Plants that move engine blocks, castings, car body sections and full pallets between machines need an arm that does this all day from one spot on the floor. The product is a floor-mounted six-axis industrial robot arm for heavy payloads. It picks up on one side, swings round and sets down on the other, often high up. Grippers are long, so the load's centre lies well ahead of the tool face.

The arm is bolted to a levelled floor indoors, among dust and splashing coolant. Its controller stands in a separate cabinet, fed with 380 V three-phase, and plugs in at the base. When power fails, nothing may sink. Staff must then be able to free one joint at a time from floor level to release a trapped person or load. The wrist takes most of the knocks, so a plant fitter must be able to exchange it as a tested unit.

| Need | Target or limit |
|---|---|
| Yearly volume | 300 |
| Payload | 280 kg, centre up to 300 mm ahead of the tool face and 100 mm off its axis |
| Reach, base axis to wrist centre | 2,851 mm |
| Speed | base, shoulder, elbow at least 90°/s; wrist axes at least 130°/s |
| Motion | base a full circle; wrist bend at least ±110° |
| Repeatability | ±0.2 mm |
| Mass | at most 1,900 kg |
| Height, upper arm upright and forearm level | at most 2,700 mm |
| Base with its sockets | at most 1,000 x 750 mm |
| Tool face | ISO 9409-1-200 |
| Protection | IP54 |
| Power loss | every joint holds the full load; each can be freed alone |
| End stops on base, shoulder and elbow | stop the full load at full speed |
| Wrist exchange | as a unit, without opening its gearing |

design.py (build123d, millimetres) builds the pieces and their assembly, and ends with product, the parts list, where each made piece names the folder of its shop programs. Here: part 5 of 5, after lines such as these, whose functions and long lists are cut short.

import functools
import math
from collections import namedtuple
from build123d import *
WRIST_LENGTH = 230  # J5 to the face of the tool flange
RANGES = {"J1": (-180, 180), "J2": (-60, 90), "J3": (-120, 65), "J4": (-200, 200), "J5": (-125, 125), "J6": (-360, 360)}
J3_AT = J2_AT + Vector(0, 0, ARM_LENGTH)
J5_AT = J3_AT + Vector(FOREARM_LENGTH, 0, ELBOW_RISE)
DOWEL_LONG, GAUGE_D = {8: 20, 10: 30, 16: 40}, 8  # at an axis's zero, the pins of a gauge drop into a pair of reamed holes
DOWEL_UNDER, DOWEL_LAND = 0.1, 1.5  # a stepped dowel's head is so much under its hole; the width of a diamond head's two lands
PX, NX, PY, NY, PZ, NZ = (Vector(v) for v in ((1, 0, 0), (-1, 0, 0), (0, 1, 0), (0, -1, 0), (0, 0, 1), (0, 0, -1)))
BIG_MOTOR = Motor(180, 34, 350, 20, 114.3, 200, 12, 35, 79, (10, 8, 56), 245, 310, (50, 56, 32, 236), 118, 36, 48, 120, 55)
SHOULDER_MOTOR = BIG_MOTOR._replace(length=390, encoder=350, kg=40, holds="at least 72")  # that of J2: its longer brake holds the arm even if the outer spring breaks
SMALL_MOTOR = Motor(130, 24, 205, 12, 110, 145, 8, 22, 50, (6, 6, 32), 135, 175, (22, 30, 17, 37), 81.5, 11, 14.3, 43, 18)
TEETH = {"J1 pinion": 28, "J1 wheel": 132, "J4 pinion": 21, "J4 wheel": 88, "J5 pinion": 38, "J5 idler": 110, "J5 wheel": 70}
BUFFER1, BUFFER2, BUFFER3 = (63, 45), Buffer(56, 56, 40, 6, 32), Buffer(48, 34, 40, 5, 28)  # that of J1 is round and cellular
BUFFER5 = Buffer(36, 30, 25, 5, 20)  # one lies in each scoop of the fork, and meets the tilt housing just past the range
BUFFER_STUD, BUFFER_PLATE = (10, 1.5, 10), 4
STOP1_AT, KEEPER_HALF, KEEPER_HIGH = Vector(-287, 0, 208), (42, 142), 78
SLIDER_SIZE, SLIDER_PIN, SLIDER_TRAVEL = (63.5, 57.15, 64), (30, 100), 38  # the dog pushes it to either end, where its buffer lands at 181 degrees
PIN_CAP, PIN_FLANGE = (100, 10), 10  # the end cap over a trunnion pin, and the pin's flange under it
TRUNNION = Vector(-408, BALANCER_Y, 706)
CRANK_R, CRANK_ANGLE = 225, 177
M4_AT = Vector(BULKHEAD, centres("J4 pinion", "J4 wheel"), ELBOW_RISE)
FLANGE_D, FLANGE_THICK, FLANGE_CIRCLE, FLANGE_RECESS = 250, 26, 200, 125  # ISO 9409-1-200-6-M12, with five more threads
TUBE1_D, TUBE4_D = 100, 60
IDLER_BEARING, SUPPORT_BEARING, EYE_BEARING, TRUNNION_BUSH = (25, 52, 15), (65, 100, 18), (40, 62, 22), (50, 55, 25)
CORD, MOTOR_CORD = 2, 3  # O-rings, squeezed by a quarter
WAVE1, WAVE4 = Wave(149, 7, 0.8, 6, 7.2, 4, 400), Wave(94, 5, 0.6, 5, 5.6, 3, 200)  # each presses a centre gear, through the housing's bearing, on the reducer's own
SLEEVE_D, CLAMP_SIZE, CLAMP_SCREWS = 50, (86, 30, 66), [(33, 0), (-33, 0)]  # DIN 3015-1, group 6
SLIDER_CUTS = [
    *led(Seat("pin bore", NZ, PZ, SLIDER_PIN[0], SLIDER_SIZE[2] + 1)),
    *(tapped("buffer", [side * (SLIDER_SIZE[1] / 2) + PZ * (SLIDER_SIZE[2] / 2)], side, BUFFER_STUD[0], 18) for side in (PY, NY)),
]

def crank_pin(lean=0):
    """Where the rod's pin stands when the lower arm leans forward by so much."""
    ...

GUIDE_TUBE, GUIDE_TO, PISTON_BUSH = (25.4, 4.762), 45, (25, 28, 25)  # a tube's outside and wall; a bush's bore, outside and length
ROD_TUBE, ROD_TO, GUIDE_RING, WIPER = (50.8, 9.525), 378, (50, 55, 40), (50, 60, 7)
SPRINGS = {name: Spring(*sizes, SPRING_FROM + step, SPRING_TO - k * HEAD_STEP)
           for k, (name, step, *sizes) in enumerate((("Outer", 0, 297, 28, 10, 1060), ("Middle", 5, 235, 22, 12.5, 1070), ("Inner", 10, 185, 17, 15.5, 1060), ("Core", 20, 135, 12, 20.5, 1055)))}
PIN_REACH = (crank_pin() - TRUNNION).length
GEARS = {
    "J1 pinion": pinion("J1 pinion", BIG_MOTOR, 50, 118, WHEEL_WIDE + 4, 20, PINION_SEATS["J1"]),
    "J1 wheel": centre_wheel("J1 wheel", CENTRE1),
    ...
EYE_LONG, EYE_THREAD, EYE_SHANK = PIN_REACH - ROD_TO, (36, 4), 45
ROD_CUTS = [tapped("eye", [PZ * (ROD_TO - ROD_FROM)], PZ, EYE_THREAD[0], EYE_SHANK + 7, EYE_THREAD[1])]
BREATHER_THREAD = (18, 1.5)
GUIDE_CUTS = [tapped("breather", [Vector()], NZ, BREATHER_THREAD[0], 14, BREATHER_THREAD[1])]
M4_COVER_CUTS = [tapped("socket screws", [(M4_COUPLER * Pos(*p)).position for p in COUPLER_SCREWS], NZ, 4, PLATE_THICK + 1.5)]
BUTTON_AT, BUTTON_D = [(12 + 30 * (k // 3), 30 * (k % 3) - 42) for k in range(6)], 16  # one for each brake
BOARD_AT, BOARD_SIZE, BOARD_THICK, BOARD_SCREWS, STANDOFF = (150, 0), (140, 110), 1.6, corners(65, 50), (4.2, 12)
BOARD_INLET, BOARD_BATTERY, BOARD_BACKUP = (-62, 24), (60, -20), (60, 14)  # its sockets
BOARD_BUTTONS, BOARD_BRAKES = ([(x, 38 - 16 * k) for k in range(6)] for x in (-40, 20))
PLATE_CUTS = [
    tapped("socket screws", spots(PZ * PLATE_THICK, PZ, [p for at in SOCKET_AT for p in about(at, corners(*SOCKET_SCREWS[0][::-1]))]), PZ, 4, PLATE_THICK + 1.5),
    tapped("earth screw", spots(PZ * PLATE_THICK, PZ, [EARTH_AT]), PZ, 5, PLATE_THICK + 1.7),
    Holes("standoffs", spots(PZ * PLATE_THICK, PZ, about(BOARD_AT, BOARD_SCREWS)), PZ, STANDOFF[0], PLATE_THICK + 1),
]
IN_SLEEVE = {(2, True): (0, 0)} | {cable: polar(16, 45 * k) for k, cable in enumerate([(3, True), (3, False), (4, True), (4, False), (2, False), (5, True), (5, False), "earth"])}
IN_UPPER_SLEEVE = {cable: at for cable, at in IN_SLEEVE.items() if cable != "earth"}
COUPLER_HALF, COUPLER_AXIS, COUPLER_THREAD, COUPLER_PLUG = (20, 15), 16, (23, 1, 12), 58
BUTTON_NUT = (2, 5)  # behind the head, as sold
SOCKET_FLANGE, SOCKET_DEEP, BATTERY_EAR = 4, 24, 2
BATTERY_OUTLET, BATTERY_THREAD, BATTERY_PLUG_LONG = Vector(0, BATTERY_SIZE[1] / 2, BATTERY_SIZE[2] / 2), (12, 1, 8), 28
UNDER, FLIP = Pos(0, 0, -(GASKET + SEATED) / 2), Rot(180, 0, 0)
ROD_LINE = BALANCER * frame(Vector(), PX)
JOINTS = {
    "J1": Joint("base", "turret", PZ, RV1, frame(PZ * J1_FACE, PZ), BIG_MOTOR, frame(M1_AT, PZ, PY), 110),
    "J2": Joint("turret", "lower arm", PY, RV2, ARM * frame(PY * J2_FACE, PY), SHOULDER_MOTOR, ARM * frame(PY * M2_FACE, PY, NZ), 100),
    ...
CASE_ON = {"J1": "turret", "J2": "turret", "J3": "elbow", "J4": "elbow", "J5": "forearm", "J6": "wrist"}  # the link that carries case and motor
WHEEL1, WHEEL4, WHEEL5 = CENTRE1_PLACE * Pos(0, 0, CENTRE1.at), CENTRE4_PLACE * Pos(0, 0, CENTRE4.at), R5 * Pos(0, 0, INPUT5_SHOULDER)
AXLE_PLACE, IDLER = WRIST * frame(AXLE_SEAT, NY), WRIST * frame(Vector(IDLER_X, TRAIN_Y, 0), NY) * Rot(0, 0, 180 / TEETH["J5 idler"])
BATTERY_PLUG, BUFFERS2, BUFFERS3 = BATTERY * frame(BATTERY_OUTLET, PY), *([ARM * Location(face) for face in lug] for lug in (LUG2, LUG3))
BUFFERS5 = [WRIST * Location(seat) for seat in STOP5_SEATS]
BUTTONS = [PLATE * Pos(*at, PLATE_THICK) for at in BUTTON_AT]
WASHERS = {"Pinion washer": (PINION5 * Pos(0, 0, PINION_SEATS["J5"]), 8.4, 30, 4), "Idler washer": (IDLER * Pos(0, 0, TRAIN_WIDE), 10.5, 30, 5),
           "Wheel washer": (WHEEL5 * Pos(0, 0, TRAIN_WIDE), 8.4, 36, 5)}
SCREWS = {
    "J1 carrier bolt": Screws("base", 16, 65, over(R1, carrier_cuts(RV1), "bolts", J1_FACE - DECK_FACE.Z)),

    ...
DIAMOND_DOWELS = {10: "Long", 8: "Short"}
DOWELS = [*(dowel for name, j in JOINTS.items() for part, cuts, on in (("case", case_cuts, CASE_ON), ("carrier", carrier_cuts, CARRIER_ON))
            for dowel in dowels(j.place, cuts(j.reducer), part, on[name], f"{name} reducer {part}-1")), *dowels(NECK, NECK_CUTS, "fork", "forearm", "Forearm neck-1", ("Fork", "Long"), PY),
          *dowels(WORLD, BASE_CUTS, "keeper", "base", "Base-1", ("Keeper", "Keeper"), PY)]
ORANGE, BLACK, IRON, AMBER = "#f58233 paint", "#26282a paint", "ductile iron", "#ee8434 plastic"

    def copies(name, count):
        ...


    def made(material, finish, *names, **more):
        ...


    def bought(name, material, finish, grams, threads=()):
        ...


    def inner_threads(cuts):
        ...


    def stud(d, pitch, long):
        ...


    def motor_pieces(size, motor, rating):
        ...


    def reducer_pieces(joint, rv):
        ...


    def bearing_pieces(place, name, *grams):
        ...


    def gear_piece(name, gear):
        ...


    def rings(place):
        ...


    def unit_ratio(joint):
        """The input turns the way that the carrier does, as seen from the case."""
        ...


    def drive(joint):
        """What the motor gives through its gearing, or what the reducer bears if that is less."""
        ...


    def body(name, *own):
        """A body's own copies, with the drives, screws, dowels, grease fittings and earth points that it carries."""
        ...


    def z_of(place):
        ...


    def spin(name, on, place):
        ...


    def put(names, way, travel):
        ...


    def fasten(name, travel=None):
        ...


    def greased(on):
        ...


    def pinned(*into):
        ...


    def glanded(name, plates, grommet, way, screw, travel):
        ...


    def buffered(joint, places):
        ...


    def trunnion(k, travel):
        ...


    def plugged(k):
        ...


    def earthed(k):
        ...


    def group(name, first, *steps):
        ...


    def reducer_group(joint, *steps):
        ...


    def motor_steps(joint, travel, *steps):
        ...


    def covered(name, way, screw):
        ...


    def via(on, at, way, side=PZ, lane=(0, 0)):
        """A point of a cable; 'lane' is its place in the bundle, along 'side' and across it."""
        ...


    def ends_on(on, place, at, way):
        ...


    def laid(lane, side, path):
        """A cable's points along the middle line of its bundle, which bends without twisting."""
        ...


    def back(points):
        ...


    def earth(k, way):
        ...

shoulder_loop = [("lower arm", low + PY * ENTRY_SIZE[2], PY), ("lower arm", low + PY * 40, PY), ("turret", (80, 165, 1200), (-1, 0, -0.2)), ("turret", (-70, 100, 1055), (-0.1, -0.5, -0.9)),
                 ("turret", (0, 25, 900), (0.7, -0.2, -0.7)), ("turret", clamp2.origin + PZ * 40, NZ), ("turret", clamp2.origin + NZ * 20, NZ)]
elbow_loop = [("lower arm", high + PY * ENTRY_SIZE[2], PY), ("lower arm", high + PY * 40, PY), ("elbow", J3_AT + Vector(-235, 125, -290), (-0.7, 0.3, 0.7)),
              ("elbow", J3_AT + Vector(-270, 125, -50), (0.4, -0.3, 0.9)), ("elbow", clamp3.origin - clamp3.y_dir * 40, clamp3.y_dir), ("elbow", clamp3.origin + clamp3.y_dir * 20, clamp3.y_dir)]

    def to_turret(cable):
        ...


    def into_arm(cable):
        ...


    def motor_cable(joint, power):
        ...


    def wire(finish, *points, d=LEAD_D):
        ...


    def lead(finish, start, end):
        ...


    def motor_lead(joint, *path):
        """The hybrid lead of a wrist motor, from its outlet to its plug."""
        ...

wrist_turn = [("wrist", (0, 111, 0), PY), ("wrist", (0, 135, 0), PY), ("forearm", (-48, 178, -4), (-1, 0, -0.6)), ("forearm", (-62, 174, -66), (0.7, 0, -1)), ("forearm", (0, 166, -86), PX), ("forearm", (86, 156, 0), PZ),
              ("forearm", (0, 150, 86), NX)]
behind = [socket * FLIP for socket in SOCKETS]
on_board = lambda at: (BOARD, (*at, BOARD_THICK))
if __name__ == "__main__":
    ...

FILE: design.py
    cables = [*(motor_cable(joint, power) for joint in JOINTS for power in (True, False)),
              *(wire("black plastic", *laid((0, 0), PX, loop), d=SLEEVE_D) for loop in (shoulder_loop, elbow_loop)),
              motor_lead("J4", ("elbow", J3_AT + M4_AT + Vector(-196, 0, 75), NX)),
              motor_lead("J5", ("forearm", J5_AT + Vector(-252, -20, -4), PY), ("forearm", J5_AT + Vector(-246, 96, -48), (0, 1, -0.3))),
              motor_lead("J6", *((on, J5_AT + Vector(at), way) for on, at, way in wrist_turn)),
              lead("red plastic", (behind[1], (48, 9, SOCKET_DEEP)), on_board(BOARD_INLET)),
              *(lead("grey plastic", on_board(at), (behind[k // 3], (30 * (k % 3 - 1), -12, SOCKET_DEEP))) for k, at in enumerate(BOARD_BRAKES)),
              *(lead("blue plastic", on_board(at), (button * FLIP, (0, 0, 33))) for at, button in zip(BOARD_BUTTONS, BUTTONS)),
              wire("red plastic", ends_on("base", BATTERY_PLUG, (0, 0, BATTERY_PLUG_LONG), PZ), via("base", (-3, -264, 141), (-0.2, 1, 0)), via("base", (-50, -190, 128), (-1, 1, -0.2)), via("base", (-190, -55, 111), (-1, 0.6, 0)),
                   *back(to_turret("battery")[:2]), ends_on("base", *on_board(BOARD_BATTERY), NZ)),
              lead("grey plastic", on_board(BOARD_BACKUP), (behind[2], (50, -9, SOCKET_DEEP))),
              wire("yellow plastic", ends_on("base", behind[0], (-48, 9, SOCKET_DEEP), PZ), earth(0, NZ)),
              wire("yellow plastic", earth(0, PZ), *to_turret("earth")[:2], via("base", (-70, -70, 100), (1, -0.5, 0)), earth(1, NZ)),
              wire("yellow plastic", earth(1, PZ), *to_turret("earth")[-3:], *into_arm("earth"), earth(2, NZ))]
    pins = {f"{name} dowel-{k + 1}": dowel for name in ("Long", "Short", "Fork", "Keeper") for k, dowel in enumerate(dowel for dowel in DOWELS if dowel.kind == name)}
    meshes = (("J1 rotor", "J1 wheel", "J1 pinion", "J1 wheel", -1), ("J4 rotor", "J4 wheel", "J4 pinion", "J4 wheel", -1),
              ("J5 idler", "J5 wheel", "J5 idler", "J5 wheel", -1), ("J5 rotor", "J5 idler", "J5 pinion", "J5 idler", 1))
    rod_way, springs = z_of(ROD_LINE), [f"{which} spring-1" for which in SPRINGS]
    stroke = [(crank_pin(lean) - TRUNNION).length - PIN_REACH for lean in (CRANK_ANGLE - 180, RANGES["J2"][1])]
    product = {
        "name": "Six-axis heavy payload robot arm, 280 kg, reach 2851",
        "yearly": 300,
        "pieces": {
            **made("cast iron", ORANGE, "Base"),
            **made(IRON, ORANGE, "Turret", "Motor bell", "Lower arm", "Elbow housing", "Forearm neck", "Tilt housing", "Balancer barrel", "Balancer head", "Stop keeper"),

            **made("aluminium A356", ORANGE, "Fork", "Gear cover", "Cable cover"),  # the foundry treats the fork to T6
            **made("mild steel S235", ORANGE, "Shoulder cover", "Elbow cover", "Side cover", "Wrist cap", "Bottom cover", "J1 gland plate", "Elbow gland plate"),
            **made("mild steel S235", ORANGE, "J4 motor cover", threads=inner_threads(M4_COVER_CUTS)),
            **made("mild steel S235", ORANGE, "Connector plate", threads=inner_threads(PLATE_CUTS)),
            **made("rubber NBR", "black rubber", "Gear cover gasket", "Cable cover gasket", "Side cover gasket", "Connector plate gasket", "Wrist cap gasket",
                   "Bottom cover gasket", "J4 motor cover gasket", "Duct grommet", "J1 grommet", "Elbow grommet", "J4 grommet"),
            **made("structural steel S355", "blackened steel", "J1 cable tube", "J4 cable tube", "Piston", "Spring seat", "Spring guide"),
            **made("structural steel S355", "chrome", "Guide tube", threads=inner_threads(GUIDE_CUTS)),
            **made("structural steel S355", "chrome", "Piston rod", threads=inner_threads(ROD_CUTS)),
            **made("alloy steel 42CrMo4", ORANGE, "Rod eye", threads=[{**stud(*EYE_THREAD, EYE_SHANK)[0], "from": [0, 0, -9]}]),
            **made("alloy steel 42CrMo4", "blackened steel", "Tool flange", "Idler axle", "Support shaft", "Rod pin", "Trunnion pin", "Stop pin"),
            **made("steel C45", "blackened steel", "Stop slider", threads=inner_threads(SLIDER_CUTS)),
            **made("acetal (POM)", "black plastic", "Cable liner"),
            **made("spring steel", "blackened steel", *(f"{which} spring" for which in SPRINGS)),
            **made("FR4", "green plastic", "Brake board"),
            **motor_pieces("Large", BIG_MOTOR, "7.5 kW at 1500 rpm, 4000 rpm at most"),
            **motor_pieces("J2", SHOULDER_MOTOR, "7.5 kW at 1500 rpm, 4000 rpm at most"),
            **motor_pieces("Small", SMALL_MOTOR, "3 kW at 2000 rpm, 4500 rpm at most"),
            **{name: piece for joint, j in JOINTS.items() for name, piece in reducer_pieces(joint, j.reducer).items()},
            **{name: gear_piece(name, gear) for name, gear in GEARS.items()},
            **{f"{joint} wave spring": {**bought(f"wave spring washer {w.outside - 2 * w.wide} x {w.outside} x {w.strip}, {w.free} high, {w.newtons} N at {w.fitted}", "spring steel", "blackened steel",
                                                 0.0247 * (w.outside - w.wide) * w.wide * w.strip), "flexible": True} for joint, w in (("J1", WAVE1), ("J4", WAVE4))},
            **bearing_pieces("J1", "ball bearing 61824, 120 x 150 x 16", 330, 180), **bearing_pieces("J4", "ball bearing 61815, 75 x 95 x 10", 100, 50),
            **bearing_pieces("Idler", "ball bearing 6205 C3, 25 x 52 x 15", 90, 40), **bearing_pieces("Support", "sealed ball bearing 6013-2RS, 65 x 100 x 18", 300, 140),
            **bearing_pieces("Eye", "spherical plain bearing 40 x 62 x 22, inner ring 40 long, PTFE-lined", 160, 220),
            **{name: bought(f"wrapped composite bush {bore} x {outside} x {long}", "mild steel strip with sintered bronze and PTFE lining", "tin-plated steel", 0.0059 * (outside**2 - bore**2) * long)
               for name, (bore, outside, long) in (("Trunnion bush", TRUNNION_BUSH), ("Piston bush", PISTON_BUSH), ("Guide ring", GUIDE_RING))},
            "Rod wiper": bought("rod wiper 50 x 60 x 7, metal-cased, nbr", "rubber", "black rubber", 18),
            **{name: bought(f"hardened and ground {kind} {d} m6 x {DOWEL_LONG[d]}, steel, {more}", "hardened steel, 60 HRC", "ground steel", (0.005 if "diamond" in kind else 0.0062) * d * d * DOWEL_LONG[d])
               for name, kind, d, more in (*((f"{name} dowel", "diamond dowel pin", d, f"head {d - DOWEL_UNDER}") for d, name in DIAMOND_DOWELS.items()),
                                           ("Keeper dowel", "stepped dowel pin", 16, f"head {16 - DOWEL_UNDER}"), ("Fork dowel", "dowel pin", 10, "ISO 8734"))},
            "Harness clamp": bought(f"pipe clamp DIN 3015-1, group 6, for {SLEEVE_D}, with cover plate", "PP", "black plastic", 160),
            **{name: bought(f"split cable entry flange for {len(places)} cables, with strain relief and socket for sleeve {SLEEVE_D}, IP54", "PA6", "black plastic", 210)
               for name, places in (("Harness flange", IN_SLEEVE), ("Upper harness flange", IN_UPPER_SLEEVE))},
            "Lead socket": bought("M23 hybrid socket on a foot, keyed, 630 V 30 A, for motor, brake and encoder", "zinc", "nickel", 140,
                                  [{"male": True, "d": COUPLER_THREAD[0], "pitch": COUPLER_THREAD[1], "from": [COUPLER_HALF[0], 0, COUPLER_AXIS], "to": [COUPLER_HALF[0] + COUPLER_THREAD[2], 0, COUPLER_AXIS]}]),
            "Lead plug": bought("M23 hybrid plug with union nut, keyed, 630 V 30 A", "zinc", "nickel", 90,
                                [{"male": False, "d": COUPLER_THREAD[0], "pitch": COUPLER_THREAD[1], "from": [0, 0, 0], "to": [0, 0, COUPLER_THREAD[2]]}]),
            **{f"Release button {part}": bought("panel push button 16 mm, momentary, flush, 3 A", "stainless steel 304", "stainless steel", grams, threads) for part, grams, threads in (
                ("body", 13.7, stud(BUTTON_D, 1, 15)), ("cap", 2.3, ()), ("nut", 2.4, [{"male": False, "d": BUTTON_D, "pitch": 1, "from": NZ * BUTTON_NUT[0], "to": NZ * BUTTON_NUT[1]}]))},
            "J1 tube seal": bought("rotary shaft seal 100 x 120 x 12, type A, nbr", "rubber", "black rubber", 91),
            "J4 tube seal": bought("rotary shaft seal 60 x 75 x 8, type A, nbr", "rubber", "black rubber", 28),
            "Slider buffer": bought(f"cellular polyurethane buffer {BUFFER1[0]} x {BUFFER1[1]}, on a steel plate with M{BUFFER_STUD[0]} stud", "rubber", AMBER, 185, stud(*BUFFER_STUD)),
            **{f"{joint} buffer": bought(f"polyurethane stop buffer {b.long} x {b.wide} x {b.high}, 95 Shore A, bonded on a steel plate", "rubber", AMBER, 0.0018 * b.long * b.wide * b.high)
               for joint, b in (("J2", BUFFER2), ("J3", BUFFER3), ("J5", BUFFER5))},
            "Pin cap": bought(f"end cap {PIN_CAP[0]} x {PIN_CAP[1]}, nbr on a steel cup", "rubber", ORANGE, 70),
            "Breather": bought("breather plug M18x1.5 with sintered filter", "brass", "brass", 32, stud(*BREATHER_THREAD, 10)),
            "Grease nipple": bought("cone grease nipple M10x1, straight", "zinc steel", "zinc steel", 6, stud(10, 1, 5.5)),
            "Long grease nipple": bought("cone grease nipple M10x1, long body", "zinc steel", "zinc steel", 20, stud(10, 1, 5.5)),
            "Grease plug": bought("screw plug DIN906 M10x1, hexagon socket 5", "steel", "zinc steel", 4, stud(10, 1, 8)),
            **{name: bought("screw plug DIN906 M16x1.5, hexagon socket 8", "steel", ORANGE, 11, stud(16, 1.5, 8)) for name in ("Jack plug", "Drain plug")},
            **{f"{joint} tube O-ring": {"bought": f"ORING {d - 3}x{CORD}"} for joint, d in (("J1", TUBE1_D), ("J4", TUBE4_D))},
            "Earth terminal": bought("ring terminal M5 on a toothed washer", "brass", "tin-plated brass", 1),
            "Earth screw": {"bought": "ISO4762 M5x8"},
            "Power socket": bought("heavy-duty bulkhead socket 24 B, 690 V 100 A, for the motors and brakes of J1 to J3", "aluminium", "grey paint", 520),
            "Wrist power socket": bought("heavy-duty bulkhead socket 24 B, 690 V 40 A, for the motors and brakes of J4 to J6", "aluminium", "grey paint", 420),
            "Signal socket": bought("heavy-duty bulkhead socket 24 B, 72 poles, for encoders", "aluminium", "grey paint", 380),
            "Battery": bought("lithium battery pack 3.6 V 7.5 Ah with fuse, primary, in a case with two ears and a keyed M12 socket", "ABS", "black plastic", 75,
                              [{"male": True, "d": BATTERY_THREAD[0], "pitch": BATTERY_THREAD[1], "from": BATTERY_OUTLET, "to": BATTERY_OUTLET + PY * BATTERY_THREAD[2]}]),
            "Battery plug": bought("M12 plug with union nut, keyed, 2 poles, 60 V 4 A", "zinc", "nickel", 14,
                                   [{"male": False, "d": BATTERY_THREAD[0], "pitch": BATTERY_THREAD[1], "from": [0, 0, 0], "to": [0, 0, BATTERY_THREAD[2]]}]),
            "Standoff": {"bought": f"STANDOFF M3x{STANDOFF[1]}"},
            **{name: bought(f"shaft end washer {bore} x {outside} x {thick}", "steel", "zinc steel", 0.0062 * (outside**2 - bore**2) * thick) for name, (place, bore, outside, thick) in WASHERS.items()},
            **{name: {"bought": f"{s.standard} M{s.size}x{s.long}"} for name, s in SCREWS.items()},
        },
        "bodies": {
            "base": body("base", "Base-1", "J1 cable tube-1", "J1 tube O-ring-1", "Duct grommet-1", "J1 input bearing outer ring-1"),
            "turret": body("turret", "Turret-1", "Motor bell-1", "J1 grommet-1", "J1 gland plate-3", "J1 gland plate-4", "Harness clamp-1", *copies("Pin cap", 2),
                           "J1 bearing outer ring-1", "J1 wave spring-1", "J1 tube seal-1", *copies("Trunnion pin", 2)),
            "lower arm": body("lower arm", "Lower arm-1", "Shoulder cover-1", "Elbow cover-1", "Rod pin-1", "Eye bearing inner ring-1", "Long grease nipple-1", "Harness flange-1", "Upper harness flange-1",
                              *copies("J2 buffer", 2), *copies("J3 buffer", 2)),
            "elbow": body("elbow", "Elbow housing-1", "J4 motor cover-1", "J4 motor cover gasket-1", "Lead socket-1", "Lead plug-1", "Elbow grommet-1", *copies("Elbow gland plate", 2), "Harness clamp-2",
                          "J4 bearing outer ring-1", "J4 wave spring-1", "J4 tube seal-1"),
            "forearm": body("forearm", "Forearm neck-1", "Fork-1", "J4 cable tube-1", "J4 tube O-ring-1", "J4 grommet-1", "Gear cover-1", "Gear cover gasket-1", "Cable cover-1", "Cable cover gasket-1",
                            "Idler axle-1", "Idler washer-1", "Idler bearing inner ring-1", "Support shaft-1", "Cable liner-1", "Support bearing inner ring-1", "J4 input bearing outer ring-1",
                            *(f"Lead {part}-{k}" for part in ("socket", "plug") for k in (2, 3)), *copies("J5 buffer", 2)),
            "wrist": body("wrist", "Tilt housing-1", "Wrist cap-1", "Wrist cap gasket-1", "Support bearing outer ring-1", *copies("J5 input bearing outer ring", 2)),
            "flange": body("flange", "Tool flange-1"),
            "balancer": body("balancer", "Balancer barrel-1", "Balancer head-1", "Guide tube-1", "Guide ring-1", "Rod wiper-1", "Breather-1", *copies("Jack plug", 2), *springs, *copies("Trunnion bush", 2)),
            "rod": body("rod", "Piston-1", "Spring seat-1", "Spring guide-1", "Piston bush-1", "Piston rod-1", "Rod eye-1", "Eye bearing outer ring-1"),
            **{f"{j} rotor": body(f"{j} rotor", f"{j} pinion-1", *["Pinion washer-1"] * (j == "J5")) for j in ("J1", "J4", "J5")},
            **{f"{j} rotor": body(f"{j} rotor", f"{j} reducer input-1") for j in ("J2", "J3", "J6")},
            **{f"{j} wheel": body(f"{j} wheel", f"{j} wheel-1", f"{j} reducer input-1", f"{j} bearing inner ring-1", f"{j} input bearing inner ring-1") for j in ("J1", "J4")},
            "J5 wheel": body("J5 wheel", "J5 wheel-1", "J5 reducer input-1", "Wheel washer-1", *copies("J5 input bearing inner ring", 2)),
            "J5 idler": body("J5 idler", "J5 idler-1", "Idler bearing outer ring-1"),
            "stop slider": ["Stop slider-1", "Stop pin-1", *copies("Slider buffer", 2)],
            **{f"{j} release": [f"Release button cap-{j[1]}"] for j in JOINTS},
        },
        # The piston's weld is a MAG fillet with a throat of 8, at 34 MPa under the full pull. The guide tube is set in retaining compound, and so are the springs' guide, the rod eye's thread and the idler's bearing.
        "joins": [["Piston-1", "Piston rod-1", "weld"], ["Guide tube-1", "Balancer barrel-1", "glue"], ["Spring guide-1", "Piston-1", "glue"], *([a, b, "press"] for a, b in (
            ("J1 bearing inner ring-1", "J1 reducer input-1"), ("J1 tube seal-1", "Turret-1"), ("J4 bearing inner ring-1", "J4 reducer input-1"), ("J4 tube seal-1", "Elbow housing-1"),
            ("Idler bearing outer ring-1", "J5 idler-1"), ("Support bearing outer ring-1", "Tilt housing-1"),
            ("Eye bearing outer ring-1", "Rod eye-1"), ("Piston bush-1", "Piston-1"), ("Guide ring-1", "Balancer head-1"),
            ("Rod wiper-1", "Balancer head-1"), ("J4 grommet-1", "J4 cable tube-1"), ("Cable liner-1", "Support shaft-1"), *((copy, dowel.pressed_into) for copy, dowel in pins.items()),
            ("Stop pin-1", "Stop slider-1"), *((cap, "Turret-1") for cap in copies("Pin cap", 2)), *((bush, "Balancer barrel-1") for bush in copies("Trunnion bush", 2)),
            *((post, "Connector plate-1") for post in copies("Standoff", 4))))],
        "joints": [
            *({"name": name, "type": "hinge", "on": j.on, "moves": j.moves, "at": j.place.position, "axis": j.axis, "range": RANGES[name]} for name, j in JOINTS.items()),
            *(spin(f"{name} rotor", CASE_ON[name], j.mount) for name, j in JOINTS.items()),
            *(spin(f"{name} wheel", CASE_ON[name], place) for name, place in (("J1", WHEEL1), ("J4", WHEEL4), ("J5", WHEEL5))),
            spin("J5 idler", "forearm", IDLER),
            {"name": "balancer", "type": "hinge", "on": "turret", "moves": "balancer", "at": TRUNNION, "axis": PY},
            {"name": "rod", "type": "slide", "on": "balancer", "moves": "rod", "at": TRUNNION, "axis": rod_way, "range": [math.floor(stroke[0]), math.ceil(stroke[1])]},
            {"name": "J1 stop", "type": "slide", "on": "base", "moves": "stop slider", "at": STOP1_AT, "axis": PY, "range": [-SLIDER_TRAVEL, SLIDER_TRAVEL]},
            *({"name": f"{j} release", "type": "slide", "on": "base", "moves": f"{j} release", "at": button.position, "axis": PX, "range": [0, 2.5]} for j, button in zip(JOINTS, BUTTONS)),
        ],
        "followers": [{"joint": "J1 stop", "between": ["Stop pin-1", "Turret-1"], "pushed": True}],
        "loops": [{"between": ["rod", "lower arm"], "at": crank_pin(), "axis": PY}],
        "springs": [{"copy": f"{which} spring-1", "from": ["rod", TRUNNION + rod_way * s.start], "to": ["balancer", TRUNNION + rod_way * s.end]} for which, s in SPRINGS.items()],
        "couples": [
            *({"follows": f"{name} {'wheel' if f'{name} wheel' in GEARS else 'rotor'}", "drive": name, "ratio": unit_ratio(name), "between": [f"{name} reducer input-1", f"{name} reducer carrier-1"], "unit": True}
              for name in JOINTS),
            *({"follows": follows, "drive": driver, "ratio": way * TEETH[b] / TEETH[a], "between": [f"{a}-1", f"{b}-1"]} for follows, driver, a, b, way in meshes),
        ],
        # At J2 and J3 the motor gives 9.6 kN m without a break, and the brakes hold 16.9 and 12.9. With 280 kg on a level forearm J3 holds 6.6 kN m, and the balancer leaves J2 7.1 at most at any forward lean;
        # with the load's centre 300 beyond the flange they hold 7.5 and 8.0, or 78% and 83% of the motor's rating. What is listed as rated is the reducer's torque for 6000 h at 15 rpm.
        # That of J3 is the largest that goes into the elbow's barrel: 7.5 kN m is 0.61 of its peak, and at a working mean of 5 rpm it lasts 6000 h under 6.8.
        "drives": [drive(name) for name in JOINTS],
        "tools": [{"on": "Tool flange-1", "at": J5_AT + PX * WRIST_LENGTH, "payload_kg": 280}],
        # Electrics. The cabinet (380 V three-phase, left out) holds six servo drives, the 24 V supply and the two-channel stop circuit.
        # Motor rail: drives 1 to 3 give 400 V, 29 A, 72 A peak, through the 100 A power socket and 4 x 6 mm2; drives 4 to 6 give 8 A, 24 A peak, through the 40 A wrist power socket and 4 x 1.5 mm2.
        # Each wrist motor's power and encoder cable end in a keyed socket, under a cover, which takes the plug of the motor's lead.
        # Brake rail: 24 V, 10 A. Each drive switches its own brake, behind two contactors in series; its line goes through a diode and a 2 A fuse on the brake board, which has a suppressor
        # for it, to a pair in its power cable: 1 A large, 1.5 A at J2, 0.6 A small.
        # Release rail: 24 V through a 6.3 A fuse, live only with the cabinet's key at release or the arm's 24 V battery on the wrist power socket. Each of six buttons opens one brake, for as long as it is held.
        # Encoder rail: 5 V, 0.2 A from each drive, with its data pair and the winding's thermistor; from the signal socket, one encoder cable a motor.
        # Backup rail: 3.6 V, under 1 mA, from the battery through a diode on the board to a pair in each encoder cable. The battery unplugs behind the side cover, and is changed with the power on.
        # The stop circuit takes the torque off all drives and opens both brake contactors, so that the springs close the brakes.
        # Earth: 6 mm2 from the power socket to the plate, the base and the lower arm; each other link is earthed by its motor's cable.
        "cables": cables,
        "order": [
            {"put": ["Base-1"]}, *pinned("Base-1"), group("stop slider", "Stop slider-1", put("Stop pin-1", PZ, 80), put("Slider buffer-1", PY, 20), put("Slider buffer-2", NY, 20)),
            put("@stop slider", PZ, 100), put("Stop keeper-1", PZ, 110), fasten("Keeper screw"), put("Drain plug-1", PY, 100),
            reducer_group("J1", put("J1 wheel-1", PZ, 60), fasten("J1 wheel screw"), put(rings("J1"), PZ, 30)),
            group("turret", "Turret-1", put("J1 tube seal-1", NZ, 200), put("J1 wave spring-1", NZ, 200), put("@J1 reducer", NZ, 200), fasten("J1 case bolt")),
            put("@turret", PZ, 150), fasten("J1 carrier bolt"), group("J1 tube", "J1 cable tube-1", put("J1 tube O-ring-1", PZ, 280)), put("@J1 tube", NZ, 460), fasten("J1 tube screw"), *earthed(2),
            *glanded("J1", (2, 1), "Duct", NX, "Duct gland screw", 260), *glanded("J1", (3, 4), "J1", PZ, "Turret gland screw", 500), put("Harness clamp-1", PZ, 300), fasten("Turret clamp screw"),
            *motor_steps("J1", 600, put("J1 pinion-1", NZ, 100), fasten("J1 pinion screw")),
            reducer_group("J2"), put("@J2 reducer", PY, 450), fasten("J2 case bolt"), put("Motor bell-1", PY, 300), fasten("Bell screw"), *motor_steps("J2", 300),
            *greased("turret"), group("lower arm", "Lower arm-1", *buffered("J2", BUFFERS2), *buffered("J3", BUFFERS3)),
            put("@lower arm", NY, 400), fasten("J2 carrier bolt"), *greased("lower arm"), put("Shoulder cover-1", NY, 300), *earthed(3), put(["Harness flange-1", "Upper harness flange-1"], PY, 120), fasten("Harness flange screw"),
            reducer_group("J3"), reducer_group("J4", put("J4 wheel-1", NX, 60), fasten("J4 wheel screw"), put(rings("J4"), NX, 30)),
            group("elbow", "Elbow housing-1", put("@J3 reducer", NY, 300), fasten("J3 case bolt"), put("J4 tube seal-1", PX, 250), put("J4 wave spring-1", PX, 250), put("@J4 reducer", PX, 250), fasten("J4 case bolt")),
            put("@elbow", PY, 300), fasten("J3 carrier bolt"), put("Long grease nipple-1", NY, 300), put("Elbow cover-1", NY, 300), fasten("Hub cover screw"),
            *greased("elbow"), *motor_steps("J3", 300), *motor_steps("J4", 600, put("J4 pinion-1", PX, 80), fasten("J4 pinion screw")),
            group("J4 cover", "J4 motor cover-1", put("Lead socket-1", PX, 20), fasten("J4 socket screw"), plugged(1)), put("J4 motor cover gasket-1", NX, 250), put("@J4 cover", NX, 250), fasten("J4 cover screw"),
            *glanded("Elbow", (1, 2), "Elbow", PY, "Elbow gland screw", 200), put("Harness clamp-2", PY, 400), fasten("Elbow clamp screw"),
            put("Forearm neck-1", PX, 100), fasten("J4 carrier bolt"), group("J4 tube", "J4 cable tube-1", put("J4 tube O-ring-1", NX, 250), put("J4 grommet-1", NX, 30)), put("@J4 tube", PX, 520), fasten("J4 tube screw"),
            group("wrist", "Tilt housing-1", put(rings("Support"), PY, 30), *greased("wrist"), reducer_group("J6"), put("@J6 reducer", PX, 150), fasten("J6 case bolt"),
                  *motor_steps("J6", 300), *covered("Wrist cap", NX, "Cap screw"), put("Tool flange-1", PX, 30), fasten("J6 carrier bolt")),
            # The wrist is built, greased and run on the bench. To change it, the two sockets under the cable cover are unplugged and unscrewed, and the ten fork bolts are taken out.
            group("wrist unit", "Fork-1", *buffered("J5", BUFFERS5), put("@wrist", PX, 350), reducer_group("J5"), put("@J5 reducer", NY, 200), fasten("J5 case bolt"), fasten("J5 carrier bolt"),
                  put("Support shaft-1", PY, 100), fasten("Support screw"), put("Cable liner-1", PY, 100),
                  *motor_steps("J5", 420), put("J5 pinion-1", NY, 100), put("Pinion washer-1", NY, 60), fasten("J5 pinion screw"),
                  put("J5 wheel-1", NY, 60), put("Wheel washer-1", NY, 60), fasten("J5 wheel screw"), put("Idler axle-1", NY, 100),
                  group("idler", "J5 idler-1", put(rings("Idler"), NY, 30)), put("@idler", NY, 60), put("Idler washer-1", NY, 60), fasten("Idler screw"),
                  *covered("Gear cover", NY, "Gear cover screw"), *greased("forearm")),
            *pinned("Forearm neck-1"), put("@wrist unit", PX, 50),
            *({"put": copies("Fork bolt", 10)[k:k + 5], "path": [NX * 110, side * 200]} for k, side in ((0, PY), (5, NY))),
            put(["Lead socket-2", "Lead socket-3"], PY, 60), fasten("Wrist socket screw"), plugged(2), plugged(3), *covered("Cable cover", PY, "Cable cover screw"),
            # The balancer is closed in a press, and two jack screws bring its rod out to the pin against 28 kN
            group("piston", "Piston-1", put("Piston rod-1", rod_way, 40), put("Piston bush-1", -rod_way, 40), put("Spring seat-1", rod_way, 720), put("Spring guide-1", rod_way, 720)),
            group("head", "Balancer head-1", put("Guide ring-1", -rod_way, 70), put("Rod wiper-1", rod_way, 20)),
            group("eye", "Rod eye-1", put(rings("Eye"), PY, 60)),
            group("balancer", "Balancer barrel-1", put("Guide tube-1", rod_way, 700), put("Breather-1", -rod_way, 30), put("Trunnion bush-1", NY, 40), put("Trunnion bush-2", PY, 40), put("@piston", rod_way, 650),
                  *(put(spring, rod_way, 720) for spring in springs[::-1]), put("@head", rod_way, 100), fasten("Head bolt"), put("@eye", rod_way, 60)),
            put("@balancer", -rod_way, 800), *trunnion(0, 100), *trunnion(1, 500),
            put("Rod pin-1", NY, 300), fasten("Rod pin set screw", 40), put(copies("Jack plug", 2), -rod_way, 30),
            group("connector plate", "Connector plate-1", put(copies("Standoff", 4), NX, 30), put(["Power socket-1", "Wrist power socket-1", "Signal socket-1"], NX, 40), fasten("Socket screw"),
                  *(put([f"Release button body-{k}", f"Release button cap-{k}"], NX, 50) for k in range(1, 7)), put(copies("Release button nut", 6), PX, 40),
                  *earthed(1), put("Brake board-1", PX, 40), fasten("Board screw")),
            put("Connector plate gasket-1", NX, 300), put("@connector plate", NX, 300), fasten("Plate screw"),
            put("Battery-1", NY, 60), fasten("Battery screw", 60), put("Battery plug-1", PZ, 20), *covered("Side cover", NY, "Side cover screw"), *covered("Bottom cover", NZ, "Bottom cover screw"),
        ],
        "show": [
            {"move": {"J1": -50, "J2": 38, "J3": 12, "J5": 40, "J6": 90}, "seconds": 1.4},
            {"move": {"J2": 0, "J3": -10, "J5": 100}, "seconds": 1.0},
            {"move": {"J1": 60, "J2": -20, "J3": -15, "J4": 150, "J5": 35, "J6": -150}, "seconds": 1.6},
            {"move": {"J2": 25, "J3": -55, "J4": 180, "J5": -30}, "seconds": 1.0},
            {"move": dict.fromkeys(JOINTS, 0), "seconds": 1.5},
        ],
        "stands": False,
        "mounted": ["Base-1"],
        "spec": {"grams": 1634000, "size": [None, None, 2451], "volts": 380, "ip": 54, "mates": [["Tool flange-1", f"PCD {FLANGE_CIRCLE}"]]},
    }
